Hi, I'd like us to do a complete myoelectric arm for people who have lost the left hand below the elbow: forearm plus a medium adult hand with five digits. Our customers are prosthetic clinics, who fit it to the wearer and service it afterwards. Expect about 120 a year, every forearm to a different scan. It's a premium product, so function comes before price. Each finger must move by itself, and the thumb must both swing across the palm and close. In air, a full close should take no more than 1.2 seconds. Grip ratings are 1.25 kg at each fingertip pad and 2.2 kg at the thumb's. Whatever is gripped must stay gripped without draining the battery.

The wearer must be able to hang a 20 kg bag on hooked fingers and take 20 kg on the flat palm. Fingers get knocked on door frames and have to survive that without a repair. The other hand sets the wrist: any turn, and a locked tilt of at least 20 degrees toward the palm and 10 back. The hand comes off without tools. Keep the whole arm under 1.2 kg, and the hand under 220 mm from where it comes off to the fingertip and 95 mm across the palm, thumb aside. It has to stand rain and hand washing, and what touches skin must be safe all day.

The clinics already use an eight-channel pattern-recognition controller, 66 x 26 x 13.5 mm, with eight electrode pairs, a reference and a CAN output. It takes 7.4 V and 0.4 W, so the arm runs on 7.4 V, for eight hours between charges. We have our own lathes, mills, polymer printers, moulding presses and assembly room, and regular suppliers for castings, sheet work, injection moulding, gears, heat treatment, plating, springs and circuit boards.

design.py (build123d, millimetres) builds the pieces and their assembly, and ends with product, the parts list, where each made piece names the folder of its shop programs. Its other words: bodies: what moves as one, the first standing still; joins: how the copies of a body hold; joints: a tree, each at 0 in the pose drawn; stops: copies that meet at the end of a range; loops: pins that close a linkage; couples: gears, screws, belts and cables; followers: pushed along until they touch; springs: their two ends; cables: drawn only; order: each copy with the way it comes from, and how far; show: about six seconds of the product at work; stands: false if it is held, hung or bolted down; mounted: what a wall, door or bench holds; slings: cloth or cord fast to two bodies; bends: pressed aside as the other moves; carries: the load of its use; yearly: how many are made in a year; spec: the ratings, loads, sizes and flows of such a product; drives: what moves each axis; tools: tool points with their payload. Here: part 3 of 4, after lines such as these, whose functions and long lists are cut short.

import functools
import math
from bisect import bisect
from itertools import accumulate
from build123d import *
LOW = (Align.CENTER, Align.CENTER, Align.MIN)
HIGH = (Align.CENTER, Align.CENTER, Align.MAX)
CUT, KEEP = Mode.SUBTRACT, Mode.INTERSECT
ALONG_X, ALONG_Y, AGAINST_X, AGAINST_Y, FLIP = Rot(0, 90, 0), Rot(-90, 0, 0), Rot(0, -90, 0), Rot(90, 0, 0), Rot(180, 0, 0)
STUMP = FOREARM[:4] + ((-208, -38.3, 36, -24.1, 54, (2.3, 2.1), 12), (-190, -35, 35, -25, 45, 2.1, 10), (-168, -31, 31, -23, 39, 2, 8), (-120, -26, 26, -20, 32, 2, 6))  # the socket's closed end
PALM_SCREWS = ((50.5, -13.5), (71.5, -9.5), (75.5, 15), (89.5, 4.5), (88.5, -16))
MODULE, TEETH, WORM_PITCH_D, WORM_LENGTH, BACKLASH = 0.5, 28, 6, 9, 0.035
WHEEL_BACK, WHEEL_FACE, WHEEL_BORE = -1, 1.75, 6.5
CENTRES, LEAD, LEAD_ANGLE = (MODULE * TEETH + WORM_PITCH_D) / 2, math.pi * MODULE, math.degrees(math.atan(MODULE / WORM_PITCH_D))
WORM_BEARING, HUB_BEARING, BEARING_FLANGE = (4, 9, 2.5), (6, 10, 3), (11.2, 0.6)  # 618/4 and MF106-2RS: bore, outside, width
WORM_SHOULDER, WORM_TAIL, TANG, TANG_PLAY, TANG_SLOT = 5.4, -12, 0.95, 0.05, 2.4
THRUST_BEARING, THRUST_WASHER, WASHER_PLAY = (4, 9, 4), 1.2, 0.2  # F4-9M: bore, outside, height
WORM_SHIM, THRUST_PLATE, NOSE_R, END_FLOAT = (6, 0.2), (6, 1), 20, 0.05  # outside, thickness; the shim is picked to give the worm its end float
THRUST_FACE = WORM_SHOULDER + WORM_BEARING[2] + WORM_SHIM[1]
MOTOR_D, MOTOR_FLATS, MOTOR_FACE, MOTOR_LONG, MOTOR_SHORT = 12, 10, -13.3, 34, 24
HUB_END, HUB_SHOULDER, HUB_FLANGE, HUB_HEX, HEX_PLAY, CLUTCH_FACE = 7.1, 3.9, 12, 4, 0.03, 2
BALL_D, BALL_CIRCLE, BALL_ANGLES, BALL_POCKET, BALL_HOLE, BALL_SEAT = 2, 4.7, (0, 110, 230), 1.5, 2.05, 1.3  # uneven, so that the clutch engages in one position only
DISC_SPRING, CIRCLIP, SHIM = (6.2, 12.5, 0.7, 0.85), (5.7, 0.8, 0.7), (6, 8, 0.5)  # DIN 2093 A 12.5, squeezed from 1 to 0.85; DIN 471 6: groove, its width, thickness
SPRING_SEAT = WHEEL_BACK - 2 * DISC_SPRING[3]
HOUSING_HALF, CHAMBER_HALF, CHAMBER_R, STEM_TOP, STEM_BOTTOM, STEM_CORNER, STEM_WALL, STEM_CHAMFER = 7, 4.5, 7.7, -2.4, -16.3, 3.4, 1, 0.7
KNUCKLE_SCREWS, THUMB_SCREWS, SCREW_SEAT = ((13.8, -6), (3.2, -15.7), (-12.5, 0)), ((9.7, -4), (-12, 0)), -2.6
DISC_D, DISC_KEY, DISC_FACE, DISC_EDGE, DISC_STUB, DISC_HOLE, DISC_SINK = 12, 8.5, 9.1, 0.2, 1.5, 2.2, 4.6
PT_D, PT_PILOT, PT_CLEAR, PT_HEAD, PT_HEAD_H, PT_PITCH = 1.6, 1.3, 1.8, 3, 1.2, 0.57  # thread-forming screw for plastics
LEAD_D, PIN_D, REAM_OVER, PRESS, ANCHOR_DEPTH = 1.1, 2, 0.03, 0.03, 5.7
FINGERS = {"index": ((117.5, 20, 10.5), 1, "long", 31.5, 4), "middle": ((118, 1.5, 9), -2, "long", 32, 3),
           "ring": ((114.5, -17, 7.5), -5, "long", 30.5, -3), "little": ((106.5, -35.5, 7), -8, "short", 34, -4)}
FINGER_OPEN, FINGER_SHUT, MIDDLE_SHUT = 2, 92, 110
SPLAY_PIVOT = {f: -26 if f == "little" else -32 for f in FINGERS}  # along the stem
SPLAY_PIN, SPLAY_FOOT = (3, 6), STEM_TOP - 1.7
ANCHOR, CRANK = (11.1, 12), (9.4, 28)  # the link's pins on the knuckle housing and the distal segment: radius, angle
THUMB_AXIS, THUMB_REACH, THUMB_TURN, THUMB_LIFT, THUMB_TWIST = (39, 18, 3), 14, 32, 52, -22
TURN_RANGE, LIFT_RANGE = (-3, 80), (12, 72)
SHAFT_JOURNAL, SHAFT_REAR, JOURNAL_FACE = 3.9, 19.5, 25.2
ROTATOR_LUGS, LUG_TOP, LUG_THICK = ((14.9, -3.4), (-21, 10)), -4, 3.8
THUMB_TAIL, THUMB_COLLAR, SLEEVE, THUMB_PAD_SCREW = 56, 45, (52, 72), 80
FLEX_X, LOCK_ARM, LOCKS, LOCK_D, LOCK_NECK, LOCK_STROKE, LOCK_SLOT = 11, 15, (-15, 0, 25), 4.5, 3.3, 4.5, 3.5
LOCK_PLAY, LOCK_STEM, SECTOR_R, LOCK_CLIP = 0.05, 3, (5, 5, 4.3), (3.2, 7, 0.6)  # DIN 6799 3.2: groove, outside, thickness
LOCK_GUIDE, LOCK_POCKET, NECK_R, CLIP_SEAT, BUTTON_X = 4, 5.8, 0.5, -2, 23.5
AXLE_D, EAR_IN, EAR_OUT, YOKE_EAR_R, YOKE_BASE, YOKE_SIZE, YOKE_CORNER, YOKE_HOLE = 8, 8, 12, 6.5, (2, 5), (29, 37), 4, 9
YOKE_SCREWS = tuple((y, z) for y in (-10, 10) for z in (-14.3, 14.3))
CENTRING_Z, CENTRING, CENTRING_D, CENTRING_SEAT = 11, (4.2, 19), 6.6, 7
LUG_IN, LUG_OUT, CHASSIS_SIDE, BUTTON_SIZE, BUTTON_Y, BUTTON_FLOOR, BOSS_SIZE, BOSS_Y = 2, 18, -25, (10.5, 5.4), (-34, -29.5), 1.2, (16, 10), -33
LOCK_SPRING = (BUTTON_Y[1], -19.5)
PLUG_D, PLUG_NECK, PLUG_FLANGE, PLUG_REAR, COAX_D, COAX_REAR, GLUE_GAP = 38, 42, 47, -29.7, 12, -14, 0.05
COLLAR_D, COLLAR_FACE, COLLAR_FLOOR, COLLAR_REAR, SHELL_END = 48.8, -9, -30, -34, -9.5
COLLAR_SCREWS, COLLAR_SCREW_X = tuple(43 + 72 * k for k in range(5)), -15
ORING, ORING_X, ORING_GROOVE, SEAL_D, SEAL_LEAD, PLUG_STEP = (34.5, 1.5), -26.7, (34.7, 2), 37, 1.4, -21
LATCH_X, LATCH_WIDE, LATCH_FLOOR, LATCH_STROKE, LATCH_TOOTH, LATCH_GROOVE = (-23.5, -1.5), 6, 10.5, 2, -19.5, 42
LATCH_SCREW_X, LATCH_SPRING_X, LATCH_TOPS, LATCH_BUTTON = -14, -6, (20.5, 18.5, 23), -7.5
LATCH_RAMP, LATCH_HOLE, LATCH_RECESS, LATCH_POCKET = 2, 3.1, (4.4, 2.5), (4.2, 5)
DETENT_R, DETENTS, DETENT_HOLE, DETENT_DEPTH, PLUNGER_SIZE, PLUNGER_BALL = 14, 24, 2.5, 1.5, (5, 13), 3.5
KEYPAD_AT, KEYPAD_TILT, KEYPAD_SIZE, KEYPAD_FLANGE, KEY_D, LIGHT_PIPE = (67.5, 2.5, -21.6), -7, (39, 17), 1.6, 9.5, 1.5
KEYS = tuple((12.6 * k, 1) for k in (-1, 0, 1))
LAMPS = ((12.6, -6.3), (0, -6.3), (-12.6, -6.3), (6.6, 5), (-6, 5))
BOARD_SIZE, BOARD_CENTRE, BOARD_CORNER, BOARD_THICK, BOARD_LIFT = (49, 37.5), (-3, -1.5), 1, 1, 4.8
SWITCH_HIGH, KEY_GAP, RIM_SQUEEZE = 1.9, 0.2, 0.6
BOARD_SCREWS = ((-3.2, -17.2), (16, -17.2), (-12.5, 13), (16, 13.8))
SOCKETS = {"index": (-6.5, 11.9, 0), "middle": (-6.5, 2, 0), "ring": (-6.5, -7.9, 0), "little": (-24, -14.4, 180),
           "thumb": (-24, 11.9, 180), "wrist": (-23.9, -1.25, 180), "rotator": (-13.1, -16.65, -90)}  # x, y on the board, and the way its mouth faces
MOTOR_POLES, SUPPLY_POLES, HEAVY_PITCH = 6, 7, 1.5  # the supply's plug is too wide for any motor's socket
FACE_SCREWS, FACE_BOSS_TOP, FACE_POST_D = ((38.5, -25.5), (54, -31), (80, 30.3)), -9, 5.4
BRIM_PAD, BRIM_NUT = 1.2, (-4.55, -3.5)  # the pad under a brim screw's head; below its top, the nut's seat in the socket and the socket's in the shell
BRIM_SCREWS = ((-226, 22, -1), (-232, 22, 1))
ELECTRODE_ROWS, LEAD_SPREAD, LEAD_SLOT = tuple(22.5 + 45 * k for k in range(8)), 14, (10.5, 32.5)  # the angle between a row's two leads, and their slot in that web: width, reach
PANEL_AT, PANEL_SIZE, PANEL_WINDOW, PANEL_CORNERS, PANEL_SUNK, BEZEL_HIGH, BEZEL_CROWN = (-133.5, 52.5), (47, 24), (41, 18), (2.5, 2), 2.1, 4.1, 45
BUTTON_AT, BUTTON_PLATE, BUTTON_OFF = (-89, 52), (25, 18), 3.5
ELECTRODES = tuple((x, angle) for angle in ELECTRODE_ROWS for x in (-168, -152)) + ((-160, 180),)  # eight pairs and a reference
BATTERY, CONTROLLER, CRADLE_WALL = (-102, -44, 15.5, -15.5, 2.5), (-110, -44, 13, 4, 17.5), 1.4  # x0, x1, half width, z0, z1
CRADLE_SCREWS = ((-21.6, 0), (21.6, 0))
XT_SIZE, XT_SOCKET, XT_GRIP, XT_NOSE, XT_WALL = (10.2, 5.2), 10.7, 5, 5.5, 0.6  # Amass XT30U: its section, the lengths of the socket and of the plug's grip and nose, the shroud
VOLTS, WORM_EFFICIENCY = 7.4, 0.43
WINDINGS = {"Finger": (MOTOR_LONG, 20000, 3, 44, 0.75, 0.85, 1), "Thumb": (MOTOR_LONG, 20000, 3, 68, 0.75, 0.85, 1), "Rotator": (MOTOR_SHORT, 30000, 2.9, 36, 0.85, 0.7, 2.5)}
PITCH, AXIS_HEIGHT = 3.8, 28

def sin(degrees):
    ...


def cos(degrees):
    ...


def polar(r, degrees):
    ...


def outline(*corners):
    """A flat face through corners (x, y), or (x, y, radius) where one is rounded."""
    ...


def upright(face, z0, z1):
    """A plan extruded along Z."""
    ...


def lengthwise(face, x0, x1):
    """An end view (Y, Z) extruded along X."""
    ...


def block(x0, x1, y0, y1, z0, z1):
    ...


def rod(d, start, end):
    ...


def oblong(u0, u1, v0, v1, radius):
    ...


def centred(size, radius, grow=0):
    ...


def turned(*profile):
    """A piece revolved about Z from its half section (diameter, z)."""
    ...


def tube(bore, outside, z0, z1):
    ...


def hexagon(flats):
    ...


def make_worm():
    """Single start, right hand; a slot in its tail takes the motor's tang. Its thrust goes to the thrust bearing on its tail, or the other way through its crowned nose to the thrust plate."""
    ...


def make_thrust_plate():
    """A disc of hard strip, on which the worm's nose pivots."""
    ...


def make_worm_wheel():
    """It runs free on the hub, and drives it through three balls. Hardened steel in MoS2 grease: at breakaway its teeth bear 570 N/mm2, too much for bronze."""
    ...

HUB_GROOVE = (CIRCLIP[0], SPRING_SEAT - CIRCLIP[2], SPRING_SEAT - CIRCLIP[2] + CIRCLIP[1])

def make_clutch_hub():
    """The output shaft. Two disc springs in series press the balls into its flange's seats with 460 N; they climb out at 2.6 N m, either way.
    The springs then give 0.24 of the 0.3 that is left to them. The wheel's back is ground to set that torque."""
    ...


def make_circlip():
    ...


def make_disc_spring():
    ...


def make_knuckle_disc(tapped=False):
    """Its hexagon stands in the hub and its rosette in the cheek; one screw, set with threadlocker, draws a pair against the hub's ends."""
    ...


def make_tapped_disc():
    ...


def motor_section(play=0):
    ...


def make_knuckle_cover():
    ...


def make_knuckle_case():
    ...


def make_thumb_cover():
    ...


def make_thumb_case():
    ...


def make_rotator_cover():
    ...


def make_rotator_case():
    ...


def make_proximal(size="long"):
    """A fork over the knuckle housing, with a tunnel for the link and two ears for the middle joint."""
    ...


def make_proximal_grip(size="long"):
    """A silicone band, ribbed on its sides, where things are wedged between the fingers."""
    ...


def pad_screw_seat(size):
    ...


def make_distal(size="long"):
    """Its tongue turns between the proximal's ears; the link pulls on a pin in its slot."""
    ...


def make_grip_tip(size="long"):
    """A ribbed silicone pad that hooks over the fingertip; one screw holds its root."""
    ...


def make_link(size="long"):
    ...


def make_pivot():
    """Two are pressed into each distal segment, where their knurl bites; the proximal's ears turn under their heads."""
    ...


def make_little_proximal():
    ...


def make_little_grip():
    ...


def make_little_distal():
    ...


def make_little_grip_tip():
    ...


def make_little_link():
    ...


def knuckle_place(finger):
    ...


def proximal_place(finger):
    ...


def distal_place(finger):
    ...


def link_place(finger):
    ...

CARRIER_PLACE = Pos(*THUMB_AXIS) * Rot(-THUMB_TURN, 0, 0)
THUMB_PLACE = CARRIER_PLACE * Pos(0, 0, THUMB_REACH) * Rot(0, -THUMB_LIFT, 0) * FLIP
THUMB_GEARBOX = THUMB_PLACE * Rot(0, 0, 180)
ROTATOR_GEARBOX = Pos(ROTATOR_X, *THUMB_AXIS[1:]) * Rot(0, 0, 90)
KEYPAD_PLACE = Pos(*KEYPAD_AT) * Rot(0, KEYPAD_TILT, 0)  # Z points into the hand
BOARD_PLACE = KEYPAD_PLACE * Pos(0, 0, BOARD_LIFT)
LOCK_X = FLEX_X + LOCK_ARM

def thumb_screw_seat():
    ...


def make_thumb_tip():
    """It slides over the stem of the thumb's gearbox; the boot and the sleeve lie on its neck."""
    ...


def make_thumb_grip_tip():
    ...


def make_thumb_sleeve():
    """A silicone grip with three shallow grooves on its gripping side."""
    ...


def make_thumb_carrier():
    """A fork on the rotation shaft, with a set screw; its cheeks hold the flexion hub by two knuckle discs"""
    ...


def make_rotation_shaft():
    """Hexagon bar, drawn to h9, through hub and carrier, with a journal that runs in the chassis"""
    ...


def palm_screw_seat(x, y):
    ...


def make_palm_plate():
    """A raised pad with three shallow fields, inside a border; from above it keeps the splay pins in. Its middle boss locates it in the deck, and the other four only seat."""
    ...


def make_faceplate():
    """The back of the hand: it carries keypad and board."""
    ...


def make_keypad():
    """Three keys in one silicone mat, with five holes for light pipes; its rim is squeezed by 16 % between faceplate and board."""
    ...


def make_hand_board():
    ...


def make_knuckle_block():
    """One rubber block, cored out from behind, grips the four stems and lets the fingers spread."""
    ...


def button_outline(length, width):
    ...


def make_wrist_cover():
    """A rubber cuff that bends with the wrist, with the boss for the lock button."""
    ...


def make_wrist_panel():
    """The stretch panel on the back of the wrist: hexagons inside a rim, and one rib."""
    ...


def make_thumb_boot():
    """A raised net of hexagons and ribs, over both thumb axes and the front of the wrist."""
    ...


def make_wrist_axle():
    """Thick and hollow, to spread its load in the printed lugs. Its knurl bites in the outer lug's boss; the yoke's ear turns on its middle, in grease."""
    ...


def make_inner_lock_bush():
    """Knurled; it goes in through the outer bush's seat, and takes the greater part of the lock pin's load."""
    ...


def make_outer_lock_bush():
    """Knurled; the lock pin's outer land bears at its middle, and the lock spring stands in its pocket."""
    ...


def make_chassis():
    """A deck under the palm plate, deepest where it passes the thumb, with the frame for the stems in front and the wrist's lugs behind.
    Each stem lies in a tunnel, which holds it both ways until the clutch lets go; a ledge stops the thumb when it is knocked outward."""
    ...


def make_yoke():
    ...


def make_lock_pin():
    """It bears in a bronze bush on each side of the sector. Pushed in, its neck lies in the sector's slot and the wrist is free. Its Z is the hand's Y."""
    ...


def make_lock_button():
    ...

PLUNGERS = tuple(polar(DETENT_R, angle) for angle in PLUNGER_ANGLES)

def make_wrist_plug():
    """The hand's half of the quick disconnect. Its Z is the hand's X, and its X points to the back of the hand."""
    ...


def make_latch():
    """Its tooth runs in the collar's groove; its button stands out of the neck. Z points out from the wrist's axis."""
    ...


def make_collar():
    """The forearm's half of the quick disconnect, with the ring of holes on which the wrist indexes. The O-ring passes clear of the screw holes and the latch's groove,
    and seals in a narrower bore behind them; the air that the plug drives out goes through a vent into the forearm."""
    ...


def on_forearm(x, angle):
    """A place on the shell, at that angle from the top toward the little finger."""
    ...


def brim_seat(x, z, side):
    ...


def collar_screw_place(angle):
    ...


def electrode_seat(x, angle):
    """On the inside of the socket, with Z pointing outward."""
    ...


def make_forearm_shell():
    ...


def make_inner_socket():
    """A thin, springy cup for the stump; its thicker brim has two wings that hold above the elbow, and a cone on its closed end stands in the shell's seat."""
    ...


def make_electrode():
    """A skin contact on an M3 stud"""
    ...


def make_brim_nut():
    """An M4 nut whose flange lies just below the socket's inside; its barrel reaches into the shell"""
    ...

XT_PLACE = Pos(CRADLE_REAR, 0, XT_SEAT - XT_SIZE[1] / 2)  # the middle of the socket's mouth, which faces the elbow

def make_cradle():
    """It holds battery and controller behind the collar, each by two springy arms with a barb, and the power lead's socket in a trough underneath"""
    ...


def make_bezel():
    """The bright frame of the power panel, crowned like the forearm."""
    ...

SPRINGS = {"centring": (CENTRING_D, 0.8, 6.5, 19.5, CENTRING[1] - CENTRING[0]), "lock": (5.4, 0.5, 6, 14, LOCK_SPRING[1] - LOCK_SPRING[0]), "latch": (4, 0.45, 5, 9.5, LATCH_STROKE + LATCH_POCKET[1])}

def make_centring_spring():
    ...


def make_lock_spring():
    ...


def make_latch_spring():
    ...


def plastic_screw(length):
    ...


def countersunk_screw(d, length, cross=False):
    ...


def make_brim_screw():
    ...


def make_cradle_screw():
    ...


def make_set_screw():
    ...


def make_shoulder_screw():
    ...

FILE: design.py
def dowel(d, length):
    return turned((0, 0), (0.8 * d, 0), (d, 0.1 * d), (d, length - 0.1 * d), (0.8 * d, length), (0, length))


def make_nut():
    with BuildPart() as nut:
        extrude(hexagon(5.5), 1.5, dir=(0, 0, 1))
        Hole(1.5)
    return nut.part


def make_clip():
    groove, outside, thick = LOCK_CLIP
    with BuildPart() as clip:
        add(tube(groove, outside, 0, thick))
        with Locations((outside / 2, 0, 0)):
            Box(outside, 0.85 * groove, 2, mode=CUT)
    return clip.part


def bearing_ring(sizes, outer, flange=None):
    bore, outside, width = sizes
    parting = bore + 0.25 * (outside - bore)
    if not outer:
        return tube(bore, parting, 0, width)
    rim = ((flange[0], 0), (flange[0], flange[1]), (outside, flange[1])) if flange else ((outside, 0),)
    return turned((parting + 0.06, 0.2), (outside - 0.9, 0.2), (outside - 0.9, 0), *rim, (outside, width), (outside - 0.9, width), (outside - 0.9, width - 0.2), (parting + 0.06, width - 0.2))


def thrust_washer(in_housing):
    """The shaft's washer is drawn as one with the balls and their cage."""
    bore, outside, height = THRUST_BEARING
    if in_housing:
        return tube(bore + WASHER_PLAY, outside, height - THRUST_WASHER, height)
    return tube(bore, outside - WASHER_PLAY, 0, height - THRUST_WASHER)


def gearmotor(length):
    """Planetary head, coreless motor and encoder in one flatted can; its shaft points along +X."""
    with BuildPart() as can:
        add(lengthwise(motor_section(), MOTOR_FACE - length, MOTOR_FACE))
        for x in (MOTOR_FACE - 0.35 * length, MOTOR_FACE - length + 5.5):
            add(ALONG_X * tube(9.2, 14, x, x + 0.4), mode=CUT)
        add(rod(3.04, (MOTOR_FACE - 4, 0, 0), (0, 0, 0)), mode=CUT)
    return can.part


def make_motor_shaft():
    with BuildPart() as shaft:
        add(turned((0, MOTOR_FACE - 4), (3, MOTOR_FACE - 4), (3, WORM_TAIL + TANG_SLOT - 0.2), (0, WORM_TAIL + TANG_SLOT - 0.2)))
        with Locations(*((side * (TANG + 2) / 2, 0, WORM_TAIL - 0.2) for side in (-1, 1))):
            Box(2, 4, 4, align=LOW, mode=CUT)
    return shaft.part


def board_socket(pins):
    """JST SH, side entry; its mouth faces +X."""
    with BuildPart() as socket:
        add(block(-1.7, 2.55, -pins / 2 - 1, pins / 2 + 1, 0, 2.9))
        add(socket_mouth(pins), mode=CUT)
    return socket.part


def lead_plug(pins):
    with BuildPart() as plug:
        add(block(-0.7, 2.55, -pins / 2 - 0.41, pins / 2 + 0.41, 0.49, 2.41))
        add(block(2.55, 4.3, -pins / 2 - 0.9, pins / 2 + 0.9, 0.1, 2.8))
    return plug.part


def heavy_socket(pins):
    """Molex Pico-Lock 1.5, side entry."""
    half = pins * HEAVY_PITCH / 2
    with BuildPart() as socket:
        add(block(-2.8, 3.35, -half - 1.9, half + 1.9, 0, 2))
        add(block(-1.2, 4, -half - 0.7, half + 0.7, 0.3, 1.7), mode=CUT)
    return socket.part


def heavy_plug(pins):
    half = pins * HEAVY_PITCH / 2
    with BuildPart() as plug:
        add(block(-1.2, 3.35, -half - 0.71, half + 0.71, 0.29, 1.71))
        add(block(3.35, 4.3, -half - 1.3, half + 1.3, 0.1, 2))
    return plug.part


def xt_section(inset=0):
    """One side is round, so that the plug enters one way only."""
    y, z = (side / 2 - inset for side in XT_SIZE)
    return outline((-y, -z), (y, -z, 2 - inset), (y, z, 2 - inset), (-y, z))


def make_power_lead_socket():
    with BuildPart() as socket:
        add(lengthwise(xt_section(), 0, XT_SOCKET))
        add(lengthwise(xt_section(XT_WALL), 0, XT_NOSE), mode=CUT)
    return socket.part


def make_power_lead_plug():
    with BuildPart() as plug:
        add(lengthwise(xt_section(), -XT_GRIP, 0))
        add(lengthwise(xt_section(XT_WALL - 0.01), 0, XT_NOSE))
    return plug.part


def make_light_pipe():
    return turned((0, -0.3), (LIGHT_PIPE + 0.6, -0.3), (LIGHT_PIPE + 0.6, 0), (LIGHT_PIPE, 0), (LIGHT_PIPE, BOARD_LIFT - 1.2), (0, BOARD_LIFT - 1.2))


def make_key_switch():
    with BuildPart() as switch:
        Box(4.2, 2.8, 1.4, align=LOW)
        Cylinder(0.9, SWITCH_HIGH, align=LOW)
    return switch.part


def make_coax_plug():
    return turned((0, COLLAR_REAR - 3), (16, COLLAR_REAR - 3), (16, COLLAR_REAR), (COAX_D - GLUE_GAP, COLLAR_REAR), (COAX_D - GLUE_GAP, COLLAR_FLOOR), (7, COLLAR_FLOOR), (7, -23), (5, -23), (5, -17), (0, -17))


def make_coax_socket():
    """Its sleeve guards the hand's lead through plug and yoke."""
    return turned((7.05, PLUG_REAR), (COAX_D - GLUE_GAP, PLUG_REAR), (COAX_D - GLUE_GAP, COAX_REAR), (YOKE_HOLE - 0.2, COAX_REAR), (YOKE_HOLE - 0.2, YOKE_BASE[1]),
                  (YOKE_HOLE - 1.8, YOKE_BASE[1]), (YOKE_HOLE - 1.8, COAX_REAR), (0, COAX_REAR), (0, -16.8), (5.05, -16.8), (5.05, -22.8), (7.05, -22.8))


DETENT_X = COLLAR_FLOOR + math.sqrt(PLUNGER_BALL ** 2 - DETENT_HOLE ** 2) / 2


def make_plunger():
    d, end, bore, floor = PLUNGER_SIZE[0] - GLUE_GAP, PLUG_REAR + PLUNGER_SIZE[1], PLUNGER_BALL + 0.04, PLUG_REAR + PLUNGER_BALL + 0.7
    return turned((bore, PLUG_REAR), (d, PLUG_REAR), (d, end), (0, end), (0, floor), (bore, floor))


def packed(x0, x1, half, z0, z1):
    return lengthwise(oblong(-half, half, z0, z1, 3), x0, x1)


# where each lead plugs into the controller, and its poles
PORTS = {"electrodes": (Pos(CONTROLLER[0] + 2.55, 0, 13) * Rot(0, 0, 180), 20), "supply": (Pos(CONTROLLER[0] + 2.55, -4.6, 6.5) * Rot(0, 0, 180), 2),
         "button": (Pos(CONTROLLER[0] + 2.55, 7, 6.5) * Rot(0, 0, 180), 6), "wrist": (Pos(CONTROLLER[1] - 2.55, 0, 4.8), 3)}


def socket_mouth(pins):
    return block(-0.7, 3, -pins / 2 - 0.4, pins / 2 + 0.4, 0.5, 2.4)


def make_controller():
    with BuildPart() as controller:
        add(packed(*CONTROLLER))
        add([place * socket_mouth(pins) for place, pins in PORTS.values()], mode=CUT)
    return controller.part


PANEL_FACE, PORT_X, POWER_X = 0.6, -9, 9.5


def make_power_panel():
    with BuildPart() as panel:
        add(upright(centred(PANEL_WINDOW, PANEL_CORNERS[1], -0.05), -6, PANEL_FACE))
        with Locations((PORT_X, 0, PANEL_FACE)):
            Cylinder(5.3, 2, align=HIGH, mode=CUT)
        with Locations((POWER_X, 0, PANEL_FACE)):
            add(tube(11, 12, -0.3, 0), mode=CUT)
            add(tube(6.4, 7.2, -0.3, 0), mode=CUT)
    return panel.part


def make_charging_port():
    return turned((0, -2), (10.6, -2), (10.6, 0.2), (9.6, 0.7), (4.4, 0.7), (4.4, -0.2), (2.4, -0.2), (2.4, 0.5), (0, 0.5))


def make_calibration_button():
    with BuildPart() as button:
        add(upright(button_outline(*BUTTON_PLATE), -1.3, 1.4))
        fillet(button.edges().group_by(Axis.Z)[-1], 0.7)
        with Locations((BUTTON_OFF, 0, 0)):
            add(turned((0, -9), (12, -9), (12, 0), (15.5, 0), (15.5, 1.8), (14.5, 2.1), (11.4, 2.1), (11.4, 1.5), (10.4, 1.5), (10.4, 3), (9.4, 3.5), (0, 3.1)))
    return button.part


# ================================================================ assembly
POSE = Pos(0, 0, AXIS_HEIGHT) * Rot(0, PITCH, 0)
LONG, DIGITS = ("index", "middle", "ring"), (*FINGERS, "thumb")
GEARBOX = {**{f: POSE * knuckle_place(f) for f in FINGERS}, "thumb": POSE * THUMB_GEARBOX, "rotator": POSE * ROTATOR_GEARBOX}
HUB_ANGLE = {**{f: FINGERS[f][3] for f in FINGERS}, "thumb": -THUMB_LIFT, "rotator": 30 - THUMB_TURN}
OUTPUT = {g: GEARBOX[g] * Rot(0, -HUB_ANGLE[g], 0) for g in GEARBOX}
HUB = {g: OUTPUT[g] * ALONG_Y for g in GEARBOX}
MOTOR = {g: GEARBOX[g] * Pos(0, 0, -CENTRES) for g in GEARBOX}
WORM = {g: MOTOR[g] * ALONG_X * Rot(0, 0, -TEETH * HUB_ANGLE[g]) for g in GEARBOX}
PHALANX, TIP = ({f: POSE * place(f) for f in FINGERS} for place in (proximal_place, distal_place))
THUMB_POSE, CARRIER_POSE, BOARD_POSE = POSE * THUMB_PLACE, POSE * CARRIER_PLACE, POSE * BOARD_PLACE
SOCKET = {name: BOARD_POSE * Pos(x, y, BOARD_THICK) * Rot(0, 0, way) for name, (x, y, way) in SOCKETS.items()}
CASE_SCREWS = {g: KNUCKLE_SCREWS if g in FINGERS else THUMB_SCREWS for g in GEARBOX}
WRIST, PANEL, CALIBRATION = POSE * ALONG_X, POSE * on_forearm(*PANEL_AT), POSE * on_forearm(*BUTTON_AT)


def on_side(place, point, y):
    """A place at a point (x, z) of a side view, y across, with Z along the joint."""
    return place * Pos(point[0], y, point[1]) * ALONG_Y


def plugged_in(port):
    place, poles = PORTS[port]
    return POSE * place * lead_plug(poles)


if __name__ == "__main__":
    worm, worm_wheel, clutch_hub, circlip, disc_spring, motor_shaft = make_worm(), make_worm_wheel(), make_clutch_hub(), make_circlip(), make_disc_spring(), make_motor_shaft()
    knuckle_case, knuckle_cover, knuckle_disc, tapped_disc = make_knuckle_case(), make_knuckle_cover(), make_knuckle_disc(), make_tapped_disc()
    proximal, proximal_grip, distal, grip_tip, link, pivot = make_proximal(), make_proximal_grip(), make_distal(), make_grip_tip(), make_link(), make_pivot()
    worm_rings, hub_rings = ([bearing_ring(*sizes[:1], outer, *sizes[1:]) for outer in (True, False)] for sizes in ((WORM_BEARING,), (HUB_BEARING, BEARING_FLANGE)))
    worm_bearings = [MOTOR[g] * way * Pos(0, 0, WORM_SHOULDER) for g in GEARBOX for way in (AGAINST_X, ALONG_X)]
    thrust_bearings, thrust_plate = [MOTOR[g] * AGAINST_X * Pos(0, 0, THRUST_FACE) for g in GEARBOX], make_thrust_plate()
    hub_bearings = [GEARBOX[g] * way * Pos(0, 0, HUB_SHOULDER) for g in GEARBOX for way in (AGAINST_Y, ALONG_Y)]
    short_screw, case_screw, ball, long_motor, electrode, nut = plastic_screw(4), plastic_screw(6), Sphere(BALL_D / 2), gearmotor(MOTOR_LONG), make_electrode(), make_nut()
    disc_screw, yoke_screw, collar_screw, link_pin = countersunk_screw(2, 16), countersunk_screw(3, 8), countersunk_screw(3, 6, cross=True), dowel(PIN_D, 8)
    electrodes, brim = [POSE * electrode_seat(*at) for at in ELECTRODES], [POSE * brim_seat(*at) for at in BRIM_SCREWS]
    assembly = Compound(children=[
        POSE * make_forearm_shell(),  # Forearm shell-1
        POSE * make_inner_socket(),  # Inner socket-1
        *[at * electrode for at in electrodes],  # Electrode
        *[at * Pos(0, 0, 2) * nut for at in electrodes],  # Electrode nut
        *[at * make_brim_screw() for at in brim],  # Brim screw
        *[at * Pos(0, 0, BRIM_NUT[0]) * make_brim_nut() for at in brim],  # Brim nut
        PANEL * Pos(0, 0, -PANEL_SUNK) * make_bezel(),  # Bezel-1
        PANEL * make_power_panel(),  # Power panel-1
        PANEL * Pos(PORT_X, 0, PANEL_FACE) * make_charging_port(),  # Charging port-1
        CALIBRATION * make_calibration_button(),  # Calibration button-1
        POSE * make_cradle(),  # Cradle-1
        POSE * packed(*BATTERY),  # Battery-1
        POSE * make_controller(),  # Controller-1
        plugged_in("electrodes"),  # Electrode lead plug-1
        plugged_in("button"),  # Button lead plug-1
        plugged_in("supply"),  # Supply lead plug-1
        plugged_in("wrist"),  # Wrist lead plug-1
        POSE * XT_PLACE * make_power_lead_socket(),  # Power lead socket-1
        POSE * XT_PLACE * make_power_lead_plug(),  # Power lead plug-1
        *[POSE * Pos(COLLAR_REAR - 3, y, z) * AGAINST_X * make_cradle_screw() for y, z in CRADLE_SCREWS],  # Cradle screw
        WRIST * make_collar(),  # Collar-1
        *[POSE * collar_screw_place(angle) * collar_screw for angle in COLLAR_SCREWS],  # Collar screw
        WRIST * make_coax_plug(),  # Coaxial plug-1
        WRIST * make_coax_socket(),  # Coaxial socket-1
        WRIST * make_wrist_plug(),  # Wrist plug-1
        WRIST * Pos(0, 0, ORING_X) * Torus(sum(ORING) / 2, ORING[1] / 2),  # Wrist seal-1
        *[WRIST * Pos(x, y) * make_plunger() for x, y in PLUNGERS],  # Index plunger
        *[WRIST * Pos(x, y, DETENT_X) * Sphere(PLUNGER_BALL / 2) for x, y in PLUNGERS],  # Index ball
        POSE * FLIP * make_latch(),  # Latch-1
        POSE * FLIP * Pos(LATCH_SPRING_X, 0, LATCH_FLOOR) * make_latch_spring(),  # Latch spring-1
        POSE * FLIP * Pos(LATCH_SCREW_X, 0, LATCH_TOPS[1] - LATCH_RECESS[1]) * make_shoulder_screw(),  # Latch screw-1
        POSE * make_yoke(),  # Yoke-1
        *[POSE * Pos(YOKE_BASE[1], y, z) * ALONG_X * yoke_screw for y, z in YOKE_SCREWS],  # Yoke screw
        *[POSE * Pos(CENTRING[0], 0, z) * ALONG_X * make_centring_spring() for z in (-CENTRING_Z, CENTRING_Z)],  # Centring spring
        *[POSE * Pos(FLEX_X, 0, 0) * way * make_wrist_axle() for way in (ALONG_Y, AGAINST_Y)],  # Wrist axle
        on_side(POSE, (LOCK_X, 0), 0) * make_inner_lock_bush(),  # Inner lock bush-1
        on_side(POSE, (LOCK_X, 0), 0) * make_outer_lock_bush(),  # Outer lock bush-1
        on_side(POSE, (LOCK_X, 0), 0) * make_lock_pin(),  # Lock pin-1
        on_side(POSE, (BUTTON_X, 0), BUTTON_Y[0]) * make_lock_button(),  # Lock button-1
        on_side(POSE, (LOCK_X, 0), LOCK_SPRING[0]) * make_lock_spring(),  # Lock spring-1
        on_side(POSE, (LOCK_X, 0), CLIP_SEAT) * Rot(0, 0, 90) * make_clip(),  # Lock clip-1
        POSE * make_chassis(),  # Chassis-1
        POSE * make_wrist_cover(),  # Wrist cover-1
        POSE * make_wrist_panel(),  # Wrist panel-1
        POSE * make_thumb_boot(),  # Thumb boot-1
        POSE * make_palm_plate(),  # Palm plate-1

        *[POSE * palm_screw_seat(x, y) * short_screw for x, y in PALM_SCREWS],  # Palm screw
        POSE * make_faceplate(),  # Faceplate-1
        *[POSE * Pos(x, y, FACE_BOSS_TOP + 2.6) * case_screw for x, y in FACE_SCREWS],  # Faceplate screw
        POSE * KEYPAD_PLACE * make_keypad(),  # Keypad-1
        *[POSE * KEYPAD_PLACE * Pos(x, y) * make_light_pipe() for x, y in LAMPS],  # Light pipe
        BOARD_POSE * make_hand_board(),  # Hand board-1
        *[BOARD_POSE * Pos(x, y, BOARD_THICK) * short_screw for x, y in BOARD_SCREWS],  # Board screw
        *[BOARD_POSE * Pos(x, y) * FLIP * make_key_switch() for x, y in KEYS],  # Key switch
        *[SOCKET[d] * board_socket(MOTOR_POLES) for d in DIGITS],  # Motor socket
        *[SOCKET[d] * lead_plug(MOTOR_POLES) for d in DIGITS],  # Motor plug
        SOCKET["rotator"] * heavy_socket(MOTOR_POLES),  # Power socket-1
        SOCKET["rotator"] * heavy_plug(MOTOR_POLES),  # Power plug-1
        SOCKET["wrist"] * heavy_socket(SUPPLY_POLES),  # Supply socket-1
        SOCKET["wrist"] * heavy_plug(SUPPLY_POLES),  # Supply plug-1
        POSE * make_knuckle_block(),  # Knuckle block-1
        *[GEARBOX[f] * Pos(SPLAY_PIVOT[f], 0, SPLAY_FOOT) * dowel(*SPLAY_PIN) for f in FINGERS],  # Splay pin
        *[GEARBOX[f] * knuckle_case for f in FINGERS],  # Knuckle case
        *[GEARBOX[f] * knuckle_cover for f in FINGERS],  # Knuckle cover
        GEARBOX["thumb"] * make_thumb_case(),  # Thumb case-1
        GEARBOX["thumb"] * make_thumb_cover(),  # Thumb cover-1
        GEARBOX["rotator"] * make_rotator_case(),  # Rotator case-1
        GEARBOX["rotator"] * make_rotator_cover(),  # Rotator cover-1
        *[GEARBOX[g] * Pos(x, SCREW_SEAT, z) * AGAINST_Y * case_screw for g in GEARBOX for x, z in CASE_SCREWS[g]],  # Case screw
        *[GEARBOX["rotator"] * Pos(x, y, LUG_TOP - LUG_THICK) * FLIP * plastic_screw(8) for x, y in ROTATOR_LUGS],  # Rotator screw
        *[MOTOR[f] * long_motor for f in FINGERS],  # Finger motor
        MOTOR["thumb"] * long_motor,  # Thumb motor-1
        MOTOR["rotator"] * gearmotor(MOTOR_SHORT),  # Rotator motor-1
        *[WORM[f] * motor_shaft for f in FINGERS],  # Finger motor shaft
        WORM["thumb"] * motor_shaft,  # Thumb motor shaft-1
        WORM["rotator"] * motor_shaft,  # Rotator motor shaft-1
        *[WORM[g] * worm for g in GEARBOX],  # Worm
        *[at * worm_rings[0] for at in worm_bearings],  # Worm bearing outer ring
        *[at * worm_rings[1] for at in worm_bearings],  # Worm bearing inner ring
        *[at * tube(WORM_BEARING[0] + 0.04, WORM_SHIM[0], -WORM_SHIM[1], 0) for at in thrust_bearings],  # Worm shim
        *[at * thrust_washer(False) for at in thrust_bearings],  # Thrust bearing shaft washer
        *[at * thrust_washer(True) for at in thrust_bearings],  # Thrust bearing housing washer
        *[MOTOR[g] * ALONG_X * Pos(0, 0, THRUST_FACE) * thrust_plate for g in GEARBOX],  # Thrust plate
        *[HUB[g] * worm_wheel for g in GEARBOX],  # Worm wheel
        *[HUB[g] * clutch_hub for g in GEARBOX],  # Clutch hub
        *[HUB[g] * Pos(*polar(BALL_CIRCLE, angle), WHEEL_FACE - BALL_POCKET + BALL_D / 2) * ball for g in GEARBOX for angle in BALL_ANGLES],  # Clutch ball
        *[HUB[g] * place * disc_spring for g in GEARBOX for place in (Pos(0, 0, WHEEL_BACK) * FLIP, Pos(0, 0, SPRING_SEAT))],  # Disc spring
        *[HUB[g] * Pos(0, 0, HUB_GROOVE[1]) * circlip for g in GEARBOX],  # Circlip
        *[HUB[g] * tube(SHIM[0] + 0.04, SHIM[1], -HUB_SHOULDER, SHIM[2] - HUB_SHOULDER) for g in GEARBOX],  # Shim
        *[at * hub_rings[0] for at in hub_bearings],  # Hub bearing outer ring
        *[at * hub_rings[1] for at in hub_bearings],  # Hub bearing inner ring
        *[OUTPUT[d] * AGAINST_Y * knuckle_disc for d in DIGITS],  # Knuckle disc
        *[OUTPUT[d] * ALONG_Y * tapped_disc for d in DIGITS],  # Tapped disc
        *[OUTPUT[d] * AGAINST_Y * Pos(0, 0, DISC_FACE - 0.06) * disc_screw for d in DIGITS],  # Disc screw
        *[PHALANX[f] * proximal for f in LONG],  # Proximal segment
        *[PHALANX[f] * proximal_grip for f in LONG],  # Proximal grip
        *[TIP[f] * distal for f in LONG],  # Distal segment
        *[TIP[f] * grip_tip for f in LONG],  # Grip tip
        *[POSE * link_place(f) * link for f in LONG],  # Link
        PHALANX["little"] * make_little_proximal(),  # Little proximal segment-1
        PHALANX["little"] * make_little_grip(),  # Little proximal grip-1
        TIP["little"] * make_little_distal(),  # Little distal segment-1
        TIP["little"] * make_little_grip_tip(),  # Little grip tip-1
        POSE * link_place("little") * make_little_link(),  # Little link-1
        *[on_side(GEARBOX[f], polar(*ANCHOR), -5) * dowel(PIN_D, 10) for f in FINGERS],  # Anchor pin
        *[on_side(TIP[f], polar(*CRANK), -4) * link_pin for f in FINGERS],  # Crank pin
        *[TIP[f] * way * pivot for f in FINGERS for way in (AGAINST_Y, ALONG_Y)],  # Pivot
        *[TIP[f] * pad_screw_seat(FINGERS[f][2]) * short_screw for f in FINGERS],  # Tip screw
        THUMB_POSE * thumb_screw_seat() * short_screw,  # Tip screw-5
        CARRIER_POSE * make_thumb_carrier(),  # Thumb carrier-1
        CARRIER_POSE * Pos(SHAFT_REAR - THUMB_AXIS[0], 0, 0) * ALONG_X * make_rotation_shaft(),  # Rotation shaft-1
        CARRIER_POSE * ALONG_Y * Pos(0, 0, HUB_HEX / 2 + 6) * make_set_screw(),  # Carrier screw-1
        THUMB_POSE * make_thumb_tip(),  # Thumb tip-1
        THUMB_POSE * Pos(THUMB_TAIL, 6.3, -9) * ALONG_Y * plastic_screw(10),  # Thumb screw-1
        THUMB_POSE * make_thumb_grip_tip(),  # Thumb grip tip-1
        THUMB_POSE * make_thumb_sleeve(),  # Thumb sleeve-1
    ])


# ================================================================ the product
def at(place, *point):
    return list((place * Pos(*point)).position) if point else list(place.position)


def way(place, *direction):
    return list((place * Pos(*direction)).position - place.position)


def copies(name, *numbers):
    return [f"{name}-{n}" for n in numbers]


def every(name, count):
    return copies(name, *range(1, count + 1))


def put(names, place=None, direction=(0, 0, 1), travel=20, **more):
    names = [names] if isinstance(names, str) else list(names)
    return {"put": names, **({"from": way(place, *direction), "travel": travel} if place else {}), **more}


def made(folder, material, finish, **more):
    return {"folder": folder, "material": material, "finish": finish, **more}


def bought(name, finish, grams, material="stainless steel 304", **more):
    return {"bought": name, "finish": finish, "grams": grams, "material": material, **more}


def thread(male, d, pitch, start, end):
    return {"male": male, "d": d, "pitch": pitch, "from": list(start), "to": list(end)}


def for_plastic(length):
    return bought(f"thread-forming screw for plastics {PT_D} x {length}, hexalobular T5, A2 black", "blackened steel", 0.02 * length,
                  threads=[thread(True, PT_D, -PT_PITCH, (0, 0, 0), (0, 0, -length))])


def names_of(g):
    """The copies of one drive and its digit, by what they do."""
    k, n = list(GEARBOX).index(g) + 1, LONG.index(g) + 1 if g in LONG else 1
    kind, motor, number = ("Knuckle", "Finger", k) if g in FINGERS else (g.title(), g.title(), 1)
    first = sum(len(CASE_SCREWS[other]) for other in list(GEARBOX)[:k - 1]) + 1
    own = lambda name: f"Little {name.lower()}-1" if g == "little" else f"{name}-{n}"
    pair = lambda name: copies(name, 2 * k - 1, 2 * k)
    return {"case": f"{kind} case-{number}", "cover": f"{kind} cover-{number}", "motor": f"{motor} motor-{number}", "shaft": f"{motor} motor shaft-{number}",
            "screws": copies("Case screw", *range(first, first + len(CASE_SCREWS[g]))), "balls": copies("Clutch ball", 3 * k - 2, 3 * k - 1, 3 * k), "pivots": pair("Pivot"),
            "springs": pair("Disc spring"), **{key: f"Motor {key}-{k}" if g in DIGITS else f"Power {key}-1" for key in ("socket", "plug")},
            **{key: pair(name) for key, name in (("worm outer", "Worm bearing outer ring"), ("worm inner", "Worm bearing inner ring"),
                                                 ("hub outer", "Hub bearing outer ring"), ("hub inner", "Hub bearing inner ring"))},
            **{key: f"{name}-{k}" for key, name in (("worm", "Worm"), ("wheel", "Worm wheel"), ("hub", "Clutch hub"), ("clip", "Circlip"), ("shim", "Shim"),
                                                    ("disc", "Knuckle disc"), ("tapped", "Tapped disc"), ("disc screw", "Disc screw"), ("anchor", "Anchor pin"),
                                                    ("crank", "Crank pin"), ("tip screw", "Tip screw"), ("worm shim", "Worm shim"), ("plate", "Thrust plate"),
                                                    ("shaft washer", "Thrust bearing shaft washer"), ("housing washer", "Thrust bearing housing washer"))},
            **{key: own(name) for key, name in (("proximal", "Proximal segment"), ("grip", "Proximal grip"), ("distal", "Distal segment"), ("pad", "Grip tip"), ("link", "Link"))}}


N = {g: names_of(g) for g in GEARBOX}
CASE_BODY = {**{f: f"{f} knuckle" for f in FINGERS}, "thumb": "thumb", "rotator": "palm"}
DRIVEN = {**{f: f"{f} flexion" for f in FINGERS}, "thumb": "thumb flexion", "rotator": "thumb rotation"}


def of(g, *keys):
    return [name for key in keys for name in ([N[g][key]] if isinstance(N[g][key], str) else N[g][key])]


def case_parts(g):
    return of(g, "case", "cover", "motor", "screws", "worm outer", "hub outer", "housing washer", "plate")


def output_parts(g):
    return of(g, "hub", "wheel", "balls", "springs", "clip", "shim", "hub inner", *(("disc", "tapped", "disc screw") if g in DIGITS else ()))


def gearbox_steps(g):
    n, box = N[g], GEARBOX[g]
    rings = lambda kind, k: [n[f"{kind} outer"][k], n[f"{kind} inner"][k]]
    link = [put(n["anchor"], box, (0, -1, 0)), put(n["link"], box, (0, -1, 0))] if g in FINGERS else []
    return [{"group": f"{g} clutch", "steps": [put(n["wheel"]), put(n["balls"], box, (0, 1, 0), 6), put(n["hub"], box, (0, 1, 0)),
                                               *(put(part, box, (0, -1, 0)) for part in of(g, "springs", "clip", "shim")), put(rings("hub", 0), box, (0, -1, 0)), put(rings("hub", 1), box, (0, 1, 0))]},
            {"group": f"{g} worm set", "steps": [put(n["worm"]), put(rings("worm", 0), box, (-1, 0, 0)), put(rings("worm", 1), box, (1, 0, 0)),
                                                 *(put(of(g, *keys), box, (-1, 0, 0)) for keys in (("worm shim",), ("shaft washer", "housing washer"), ("motor", "shaft")))]},
            {"group": f"{g} gearbox", "steps": [put(n["case"]), put(n["plate"], box, (0, -1, 0)), put(f"@{g} worm set", box, (0, -1, 0)),
                                                put(f"@{g} clutch", box, (0, -1, 0), 16, lead=math.pi * MODULE * TEETH * WORM_PITCH_D / MODULE, at=at(box)),
                                                *link, put(n["cover"], box, (0, -1, 0)), put(n["screws"], box, (0, -1, 0))]}]


def disc_steps(g):
    return [put(N[g]["tapped"], GEARBOX[g], (0, 1, 0)), put(N[g]["disc"], GEARBOX[g], (0, -1, 0)), put(N[g]["disc screw"], GEARBOX[g], (0, -1, 0), 25)]


def finger_steps(f):
    n = N[f]
    return [*gearbox_steps(f),
            {"group": f"{f} proximal", "steps": [put(n["proximal"]), put(n["grip"], PHALANX[f], (1, 0, 0), 35)]},
            {"group": f"{f} tip", "steps": [put(n["distal"]), put(n["pad"], TIP[f], (0.6, 0, 0.8)), put(n["tip screw"], TIP[f] * pad_screw_seat(FINGERS[f][2]))]},
            {"group": f"{f} finger", "steps": [put(f"@{f} gearbox"), put(f"@{f} proximal", POSE * link_place(f), (1, 0, 0), 60), *disc_steps(f),
                                               put(f"@{f} tip", PHALANX[f], (cos(20), 0, -sin(20)), 25), put(n["pivots"][0], TIP[f], (0, -1, 0)), put(n["pivots"][1], TIP[f], (0, 1, 0)),
                                               put(n["crank"], TIP[f], (0, -1, 0))]}]


def hinge(name, on, moves, place, point, axis, **more):
    return {"name": name, "type": "hinge", "on": on, "moves": moves, "at": at(place, *point), "axis": way(place, *axis), **more}


def slide(name, on, moves, point, axis, stroke, **more):
    return {**hinge(name, on, moves, POSE, point, axis, range=[0, stroke], **more), "type": "slide"}


def finger_joints(f):
    bend, splay = FINGERS[f][3:]
    # a finger gives sideways against the rubber of the knuckle block; only its way out from the hand's middle is listed
    (ax, az), outer = polar(*ANCHOR), {"middle": "index", "ring": "little"}.get(f)
    return [hinge(f"{f} splay", "palm", f"{f} knuckle", GEARBOX[f], (SPLAY_PIVOT[f], 0, STEM_TOP), (0, 0, 1), range=sorted((0, splay)), flexes="Knuckle block-1",
                  **({"after": {f"{outer} splay": FINGERS[outer][4]}} if outer else {})),
            hinge(f"{f} flexion", f"{f} knuckle", f"{f} proximal", GEARBOX[f], (0, 0, 0), (0, -1, 0), range=[FINGER_OPEN - bend, FINGER_SHUT - bend]),
            hinge(f"{f} middle joint", f"{f} proximal", f"{f} distal", TIP[f], (0, 0, 0), (0, -1, 0)),
            hinge(f"{f} link", f"{f} knuckle", f"{f} link", GEARBOX[f], (ax, 0, az), (0, -1, 0))]


def grip(fingers, thumb, turn, seconds, wrist=(2 * 360 / DETENTS, LOCKS[2]), lock=0):
    passive = {"wrist rotation": wrist[0], "wrist flexion": wrist[1], "wrist lock": lock, **{f"{f} splay": 0 for f in FINGERS}}
    bends = {DRIVEN[f]: bend - FINGERS[f][3] for f, bend in zip(FINGERS, fingers)}
    return {"move": {**passive, **bends, "thumb flexion": THUMB_LIFT - thumb, "thumb rotation": THUMB_TURN - turn}, "seconds": seconds}


def cable(d, *points, finish="black rubber", aside=0):
    """points: (body, place, point, direction); aside moves each of them across its direction."""
    moved = lambda point, direction: Vector(point) + Vector(0, 0, 1).cross(Vector(direction)).normalized() * aside if aside else point
    return {"d": d, "finish": finish, "through": [[on, at(place, *moved(point, direction)), way(place, *direction)] for on, place, point, direction in points]}


def twin(d, *points, colours=("red", "black")):
    """Two leads, side by side."""
    return [cable(d, *points, finish=f"{colour} rubber", aside=side * d / 2) for colour, side in zip(colours, (-1, 1))]


def into_plug(name):
    return ("palm", SOCKET[name], PLUG_TAIL, BACK) if name in SOCKET else ("forearm", POSE * PORTS[name][0], PLUG_TAIL, BACK)


def finger_leads(f):
    way_round = [("palm", POSE, point, way) for point, way in LITTLE_LEAD] if f == "little" else []
    return twin(LEAD_D, (f"{f} knuckle", MOTOR[f], (LEAD_X, 0, -MOTOR_D / 2), (-0.3, 0, -1)), *way_round, into_plug(f))


def electrode_lead(k, x, angle):
    """From the ring terminal under the nut, between socket and shell and round the socket's end."""
    side = 1 if x < ELECTRODES[1][0] else 0
    (z, y), pin = polar(1, angle + LEAD_SPREAD * side), (k - len(ELECTRODES) / 2) * 1.1
    gather = Vector(0, pin - 12 * y, 7.5 - 12 * z) / 10
    return cable(1, ("forearm", POSE * electrode_seat(x, angle), (2.7, 0, 2.8), (1, 0, 0.35)), ("forearm", POSE, (-140, 28.5 * y, STUMP[-1][6] + 28.5 * z), (1, -0.3 * y, -0.3 * z)),
                 ("forearm", POSE, (-120.5, pin / 2 + 8 * y, 10.5 + 8 * z), (0.7, gather.Y, gather.Z)), ("forearm", POSE * PORTS["electrodes"][0], (PLUG_TAIL[0], -pin, PLUG_TAIL[2]), BACK))


def drive(g):
    """What motor, planetary head and worm give at the joint."""
    _, rpm, _, ratio, efficiency, rated, limit = WINDINGS["Finger" if g in FINGERS else g.title()]
    per_ampere = VOLTS / (rpm * math.pi / 30) * ratio * efficiency * TEETH * WORM_EFFICIENCY
    return {"joint": DRIVEN[g], "by": of(g, "motor", "shaft"), "rated": round(per_ampere * rated, 2), "peak": round(per_ampere * limit, 2), "speed": round(6 * rpm / ratio / TEETH), "brake": False}


RESTING, OPEN, KEY_GRIP = ([FINGERS[f][3] for f in FINGERS], THUMB_LIFT, THUMB_TURN), ((12, 12, 12, 12), 68, 60), ((72, 85, 90, 90), 24, 50)
LITTLE_LEAD = (((56, -27, -13.5), (-1, 0.25, -0.1)), ((39.5, -21, -14), (-1, 0.4, -0.2)), ((35, -16.5, -16.8), (0, 1, -0.3)))
LEAD_X, PLUG_TAIL = MOTOR_FACE - MOTOR_LONG + 4, (4.3, 0, 1.45)
NYLON, GREY_RUBBER, BRIGHT = "#3f403f plastic", "#414447 rubber", "stainless steel 304"
MOTORS = {kind: f"sealed coreless DC gear motor 12 x 10 x {length}, {VOLTS} V, {rpm} rpm, {ohms} ohm, {rated} A at 25 % duty, planetary {ratio}:1, with magnetic encoder"
          for kind, (length, rpm, ohms, ratio, _, rated, _) in WINDINGS.items()}
LEAD_PLUGS = {"Electrode": "electrodes", "Button": "button", "Supply": "supply", "Wrist": "wrist"}
WORM_BEARING_NAME, HUB_BEARING_NAME = "ball bearing 618/4, 4 x 9 x 2.5, stainless", "flanged ball bearing MF106-2RS, 6 x 10 x 3, sealed, stainless"
THRUST_BEARING_NAME = "thrust ball bearing F4-9M, 4 x 9 x 4, grooved washers, stainless"
COAX, PLUNGER, POWER_PANEL = "coaxial slip ring connector for prosthetic wrists, 4 poles, 6 A", "ball plunger 5 x 13, smooth stainless body, 3.5 ball, 19 to 30 N", "power panel with switch, 6.3 A fuse, second outlet fused at 0.5 A and magnetic charging port, 7.4 V"
LOCK_BUSHES = ("Inner lock bush-1", "Outer lock bush-1")
AXIS_X, AXIS_Y, AXIS_Z = (1, 0, 0), (0, 1, 0), (0, 0, 1)
BACK, NEAR, DOWN = (-1, 0, 0), (0, -1, 0), (0, 0, -1)

product = {
    "name": "Myoelectric prosthetic arm with a five-digit left hand",
    "yearly": 120,
    "pieces": {
        "Forearm shell": made("forearm_shell", "PA12", "#2f2e2d paint"),
        "Inner socket": made("inner_socket", "PA12", "#3b3a3b plastic", flexible=True),
        "Electrode": made("electrode", "stainless steel 316", BRIGHT),
        "Brim nut": made("brim_nut", "stainless steel 316", BRIGHT),
        "Bezel": made("bezel", "aluminium 6061-T6", "aluminium 6061-T6"),
        "Cradle": made("cradle", "PA12", NYLON),
        "Collar": made("collar", "aluminium 6061-T6", "black anodised"),
        "Wrist plug": made("wrist_plug", "aluminium 6061-T6", "black anodised"),
        "Latch": made("latch", "aluminium 7075-T6", "aluminium 7075-T6"),
        "Yoke": made("yoke", "aluminium 7075-T6", "aluminium 7075-T6"),
        "Thumb carrier": made("thumb_carrier", "aluminium 7075-T6", "black anodised"),
        "Lock button": made("lock_button", "PA12", "#6b655e plastic"),
        **{f"{name.title()} spring": made(f"{name}_spring", "stainless steel 304", BRIGHT) for name in SPRINGS},
        **{name: made(name.lower().replace(" ", "_"), "PA12", NYLON) for name in (
            "Chassis", "Faceplate", "Knuckle case", "Knuckle cover", "Thumb case", "Thumb cover", "Rotator case", "Rotator cover", "Thumb tip")},
        "Palm plate": made("palm_plate", "PA12", "#4a4d50 plastic"),
        "Proximal segment": made("proximal", "PA12", NYLON),
        "Distal segment": made("distal", "PA12", NYLON),
        "Little proximal segment": made("little_proximal", "PA12", NYLON),
        "Little distal segment": made("little_distal", "PA12", NYLON),
        **{name: made(name.lower().replace(" ", "_"), "silicone", GREY_RUBBER) for name in (
            "Proximal grip", "Grip tip", "Little grip tip", "Thumb grip tip", "Thumb sleeve", "Keypad")},
        "Little proximal grip": made("little_grip", "silicone", GREY_RUBBER),
        "Knuckle block": made("knuckle_block", "rubber CR", GREY_RUBBER),
        "Wrist cover": made("wrist_cover", "rubber CR", GREY_RUBBER),
        "Wrist panel": made("wrist_panel", "rubber CR", "#1d1d1f rubber"),
        "Thumb boot": made("thumb_boot", "rubber CR", "#1d1d1f rubber"),
        "Hand board": made("hand_board", "FR4", "green plastic"),
        **{name: made(name.lower().replace(" ", "_"), "stainless steel 420", BRIGHT) for name in ("Worm", "Worm wheel", "Clutch hub", "Rotation shaft", "Lock pin")},
        **{name: made(name.lower().replace(" ", "_"), "stainless steel 303", BRIGHT) for name in ("Knuckle disc", "Tapped disc", "Pivot", "Wrist axle")},
        **{name: made(name.lower().replace(" ", "_"), "phosphor bronze", "phosphor bronze") for name in ("Inner lock bush", "Outer lock bush")},
        **{name: made(name.lower().replace(" ", "_"), "stainless steel 304", BRIGHT) for name in ("Link", "Little link")},
        "Thrust plate": made("thrust_plate", "stainless spring steel 301", BRIGHT),
        **{f"{kind} motor": bought(name, BRIGHT, 15 if kind == "Rotator" else 21) for kind, name in MOTORS.items()},
        **{f"{kind} motor shaft": bought(name, BRIGHT, 0.4) for kind, name in MOTORS.items()},
        "Worm bearing outer ring": bought(WORM_BEARING_NAME, BRIGHT, 0.5),
        "Worm bearing inner ring": bought(WORM_BEARING_NAME, BRIGHT, 0.17),
        "Thrust bearing shaft washer": bought(THRUST_BEARING_NAME, BRIGHT, 0.7),
        "Thrust bearing housing washer": bought(THRUST_BEARING_NAME, BRIGHT, 0.45),
        "Worm shim": bought("shim washer 4 x 6 x 0.2, stainless", BRIGHT, 0.03),
        "Hub bearing outer ring": bought(HUB_BEARING_NAME, BRIGHT, 0.55),
        "Hub bearing inner ring": bought(HUB_BEARING_NAME, BRIGHT, 0.22),
        "Clutch ball": {"bought": "BALL 2"},
        "Disc spring": bought("disc spring DIN 2093 A 12.5 x 6.2 x 0.7, stainless", BRIGHT, 0.51, "stainless spring steel 301"),
        "Circlip": bought("circlip DIN 471 6 x 0.7, stainless", BRIGHT, 0.09, "stainless spring steel 301", flexible=True),
        "Shim": bought("shim washer 6 x 8 x 0.5, stainless", BRIGHT, 0.09),
        "Carrier screw": {"bought": "ISO4026 M3x6", "finish": BRIGHT},
        "Disc screw": {"bought": "ISO10642 M2x16", "finish": BRIGHT},
        "Yoke screw": {"bought": "ISO10642 M3x8", "finish": BRIGHT},
        "Cradle screw": {"bought": "ISO4762 M2.5x8", "finish": BRIGHT},
        "Brim screw": {"bought": "ISO7380 M4x5", "finish": BRIGHT},
        "Electrode nut": {"bought": "ISO4035 M3", "finish": BRIGHT},
        "Collar screw": bought("countersunk screw ISO 7046 M3 x 6, cross recess, A2 black", "blackened steel", 0.45, threads=[thread(True, 3, 0.5, (0, 0, -1.9), (0, 0, -6))]),
        "Latch screw": bought("shoulder screw 3 x 5.5, M2, A2", BRIGHT, 0.6, threads=[thread(True, 2, 0.4, (0, 0, -5.5), (0, 0, -9))]),
        **{f"{name} screw": for_plastic(length) for name, length in (("Palm", 4), ("Board", 4), ("Tip", 4), ("Faceplate", 6), ("Case", 6), ("Rotator", 8), ("Thumb", 10))},
        **{name: {"bought": f"ISO2338 {size}", "finish": BRIGHT} for name, size in (("Anchor pin", "2x10"), ("Splay pin", "3x6"))},
        "Crank pin": bought("knurled pin 2 x 8, the knurl on its last quarter, hardened stainless", BRIGHT, 0.2, "stainless steel 420"),
        "Lock clip": {"bought": "DIN6799 3.2", "finish": BRIGHT},
        "Wrist seal": {"bought": "ORING 34.5x1.5"},
        "Index plunger": bought(PLUNGER, BRIGHT, 1.1),
        "Index ball": bought(PLUNGER, BRIGHT, 0.18),
        "Coaxial plug": bought(COAX, "brass C360", 4, "PBT-GF30"),
        "Coaxial socket": bought(COAX, "black plastic", 4, "PBT-GF30"),
        "Motor socket": bought("socket JST SM06B-SRSS-TB, 6 poles, 1 A", "white plastic", 0.1, "PA6"),
        "Motor plug": bought("keyed plug JST SHR-06V-S, 6 poles, 1 A", "white plastic", 0.05, "PA6"),
        "Power socket": bought("socket Molex Pico-Lock 504050-0691, 6 poles, 3 A each", "white plastic", 0.2, "PA6"),
        "Power plug": bought("keyed plug Molex Pico-Lock 504051-0601, 6 poles, 3 A each", "white plastic", 0.1, "PA6"),
        "Supply socket": bought("socket Molex Pico-Lock 504050-0791, 7 poles, 3 A each", "white plastic", 0.2, "PA6"),
        "Supply plug": bought("keyed plug Molex Pico-Lock 504051-0701, 7 poles, 3 A each", "white plastic", 0.1, "PA6"),
        **{f"{name} lead plug": bought(f"keyed plug JST SHR-{PORTS[port][1]:02}V-S, 1 A a pole", "white plastic", 0.1, "PA6") for name, port in LEAD_PLUGS.items()},
        "Power lead socket": bought("keyed socket Amass XT30U-M, 2 poles, 15 A each, solder cups to AWG 18", "yellow plastic", 0.8, "PA6"),
        "Power lead plug": bought("keyed plug Amass XT30U-F, 2 poles, 15 A each, solder cups to AWG 18", "yellow plastic", 0.9, "PA6"),
        "Light pipe": bought("light pipe 1.5 x 3.6, press-in, clear polycarbonate", "clear", 0.01, "PC"),
        "Key switch": bought("tactile switch KMR2, 2 N", BRIGHT, 0.05, "PA6"),
        "Battery": bought("lithium-polymer battery 2S 7.4 V 2000 mAh, with protection board and thermistor", "#2c5aa0 plastic", 72, "ABS"),
        "Controller": bought("myoelectric pattern-recognition controller, 8 channels, 7.4 V 0.4 W", "black plastic", 26, "ABS"),
        "Power panel": bought(POWER_PANEL, "#4c5055 plastic", 9, "ABS"),
        "Charging port": bought(POWER_PANEL, "#e2cfa4 paint", 1.5, "brass C360"),
        "Calibration button": bought("calibration push button with lamp, sealed", "#29292b plastic", 5, "ABS"),
    },
    "bodies": {
        "forearm": ["Forearm shell-1"],
        "wrist": ["Wrist plug-1", "Coaxial socket-1", "Wrist seal-1", *every("Index plunger", 3), "Latch screw-1", "Latch spring-1", "Yoke-1", *every("Yoke screw", 4), *every("Centring spring", 2)],
        **{f"index ball {k}": [f"Index ball-{k}"] for k in (1, 2, 3)},
        "latch": ["Latch-1"],
        "lock": ["Lock pin-1", "Lock button-1", "Lock clip-1"],
        "palm": ["Chassis-1", "Wrist cover-1", "Wrist panel-1", "Thumb boot-1", "Palm plate-1", "Faceplate-1", "Keypad-1", "Hand board-1", "Knuckle block-1", "Lock spring-1", *LOCK_BUSHES,
                 "Power socket-1", "Power plug-1", "Supply socket-1", "Supply plug-1", *every("Wrist axle", 2), *every("Palm screw", 5), *every("Faceplate screw", 3), *every("Board screw", 4), *every("Key switch", 3), *every("Light pipe", len(LAMPS)),
                 *every("Motor socket", 5), *every("Motor plug", 5), *every("Splay pin", 4), *every("Rotator screw", 2), *case_parts("rotator")],
        # each worm wheel is listed with its hub, though its clutch lets it slip over 2.6 N m
        "thumb carrier": ["Thumb carrier-1", "Rotation shaft-1", "Carrier screw-1", *output_parts("rotator"), *output_parts("thumb")],
        "thumb": ["Thumb tip-1", "Thumb screw-1", "Thumb grip tip-1", "Thumb sleeve-1", "Tip screw-5", *case_parts("thumb")],
        **{f"{g} worm": of(g, "worm", "shaft", "worm inner", "worm shim", "shaft washer") for g in GEARBOX},
        **{f"{f} knuckle": [*case_parts(f), N[f]["anchor"]] for f in FINGERS},
        **{f"{f} proximal": [*of(f, "proximal", "grip"), *output_parts(f)] for f in FINGERS},
        **{f"{f} distal": of(f, "distal", "pad", "tip screw", "crank", "pivots") for f in FINGERS},
        **{f"{f} link": of(f, "link") for f in FINGERS},
    },

    "joins": [
        ["Bezel-1", "Forearm shell-1", "glue"], ["Power panel-1", "Bezel-1", "glue"], ["Calibration button-1", "Forearm shell-1", "glue"],
        ["Charging port-1", "Power panel-1", "glue"],  # potted in by the panel's maker
        ["Battery-1", "Cradle-1", "snap"], ["Controller-1", "Cradle-1", "snap"],
        ["Power lead socket-1", "Cradle-1", "glue"],  # epoxy
        ["Coaxial plug-1", "Collar-1", "glue"], *([part, "Wrist plug-1", "glue"] for part in ("Coaxial socket-1", *every("Index plunger", 3))), ["Lock button-1", "Lock pin-1", "glue"],
        *([part, "Chassis-1", "press"] for part in (*every("Wrist axle", 2), *LOCK_BUSHES)),
        # a contact adhesive that peels off for service
        ["Wrist panel-1", "Wrist cover-1", "glue"], ["Thumb boot-1", "Wrist cover-1", "glue"], ["Wrist cover-1", "Chassis-1", "glue"], ["Thumb boot-1", "Chassis-1", "glue"],
        *([part, "Hand board-1", "solder"] for part in (*every("Key switch", 3), *every("Motor socket", 5), "Power socket-1", "Supply socket-1")),
        # the plugs hold by their own friction latches, and pull out by hand
        *([*of(g, "plug", "socket"), "press"] for g in GEARBOX), ["Supply plug-1", "Supply socket-1", "press"], *([f"{name} lead plug-1", "Controller-1", "press"] for name in LEAD_PLUGS),
        ["Power lead plug-1", "Power lead socket-1", "press"],
        *([pipe, "Keypad-1", "press"] for pipe in every("Light pipe", len(LAMPS))),
        *([*of(g, "clip", "hub"), "press"] for g in GEARBOX),  # a circlip springs into its groove and grips it
        *([part, N[f]["distal"], "press"] for f in FINGERS for part in of(f, "crank", "pivots")),
    ],
    "joints": [
        # three detents hold the wrist's rotation with 1.1 N m, in steps of 15 degrees
        hinge("wrist rotation", "forearm", "wrist", POSE, (COLLAR_FACE, 0, 0), AXIS_X, holds_by=["Index ball-2", "Collar-1"]),
        *(slide(f"wrist index {k}", "wrist", f"index ball {k}", (DETENT_X, y, -x), AXIS_X, 0.8) for k, (x, y) in enumerate(PLUNGERS, 1)),
        slide("wrist release", "wrist", "latch", (LATCH_SCREW_X, 0, -LATCH_TOPS[1]), AXIS_Z, LATCH_STROKE),
        # the wrist flexes against its centring springs only while the button is held
        hinge("wrist flexion", "wrist", "palm", POSE, (FLEX_X, 0, 0), NEAR, range=[LOCKS[0], LOCKS[2]], after={"wrist lock": LOCK_STROKE}, holds_by=["Lock pin-1", "Yoke-1"]),
        slide("wrist lock", "palm", "lock", (LOCK_X, CHASSIS_SIDE, 0), AXIS_Y, LOCK_STROKE),
        hinge("thumb rotation", "palm", "thumb carrier", POSE, THUMB_AXIS, AXIS_X, range=[THUMB_TURN - TURN_RANGE[1], THUMB_TURN - TURN_RANGE[0]]),
        hinge("thumb flexion", "thumb carrier", "thumb", GEARBOX["thumb"], (0, 0, 0), AXIS_Y, range=[THUMB_LIFT - LIFT_RANGE[1], THUMB_LIFT - LIFT_RANGE[0]]),
        *(joint for f in FINGERS for joint in finger_joints(f)),
        *(hinge(f"{g} worm", CASE_BODY[g], f"{g} worm", MOTOR[g], (0, 0, 0), AXIS_X) for g in GEARBOX),
    ],
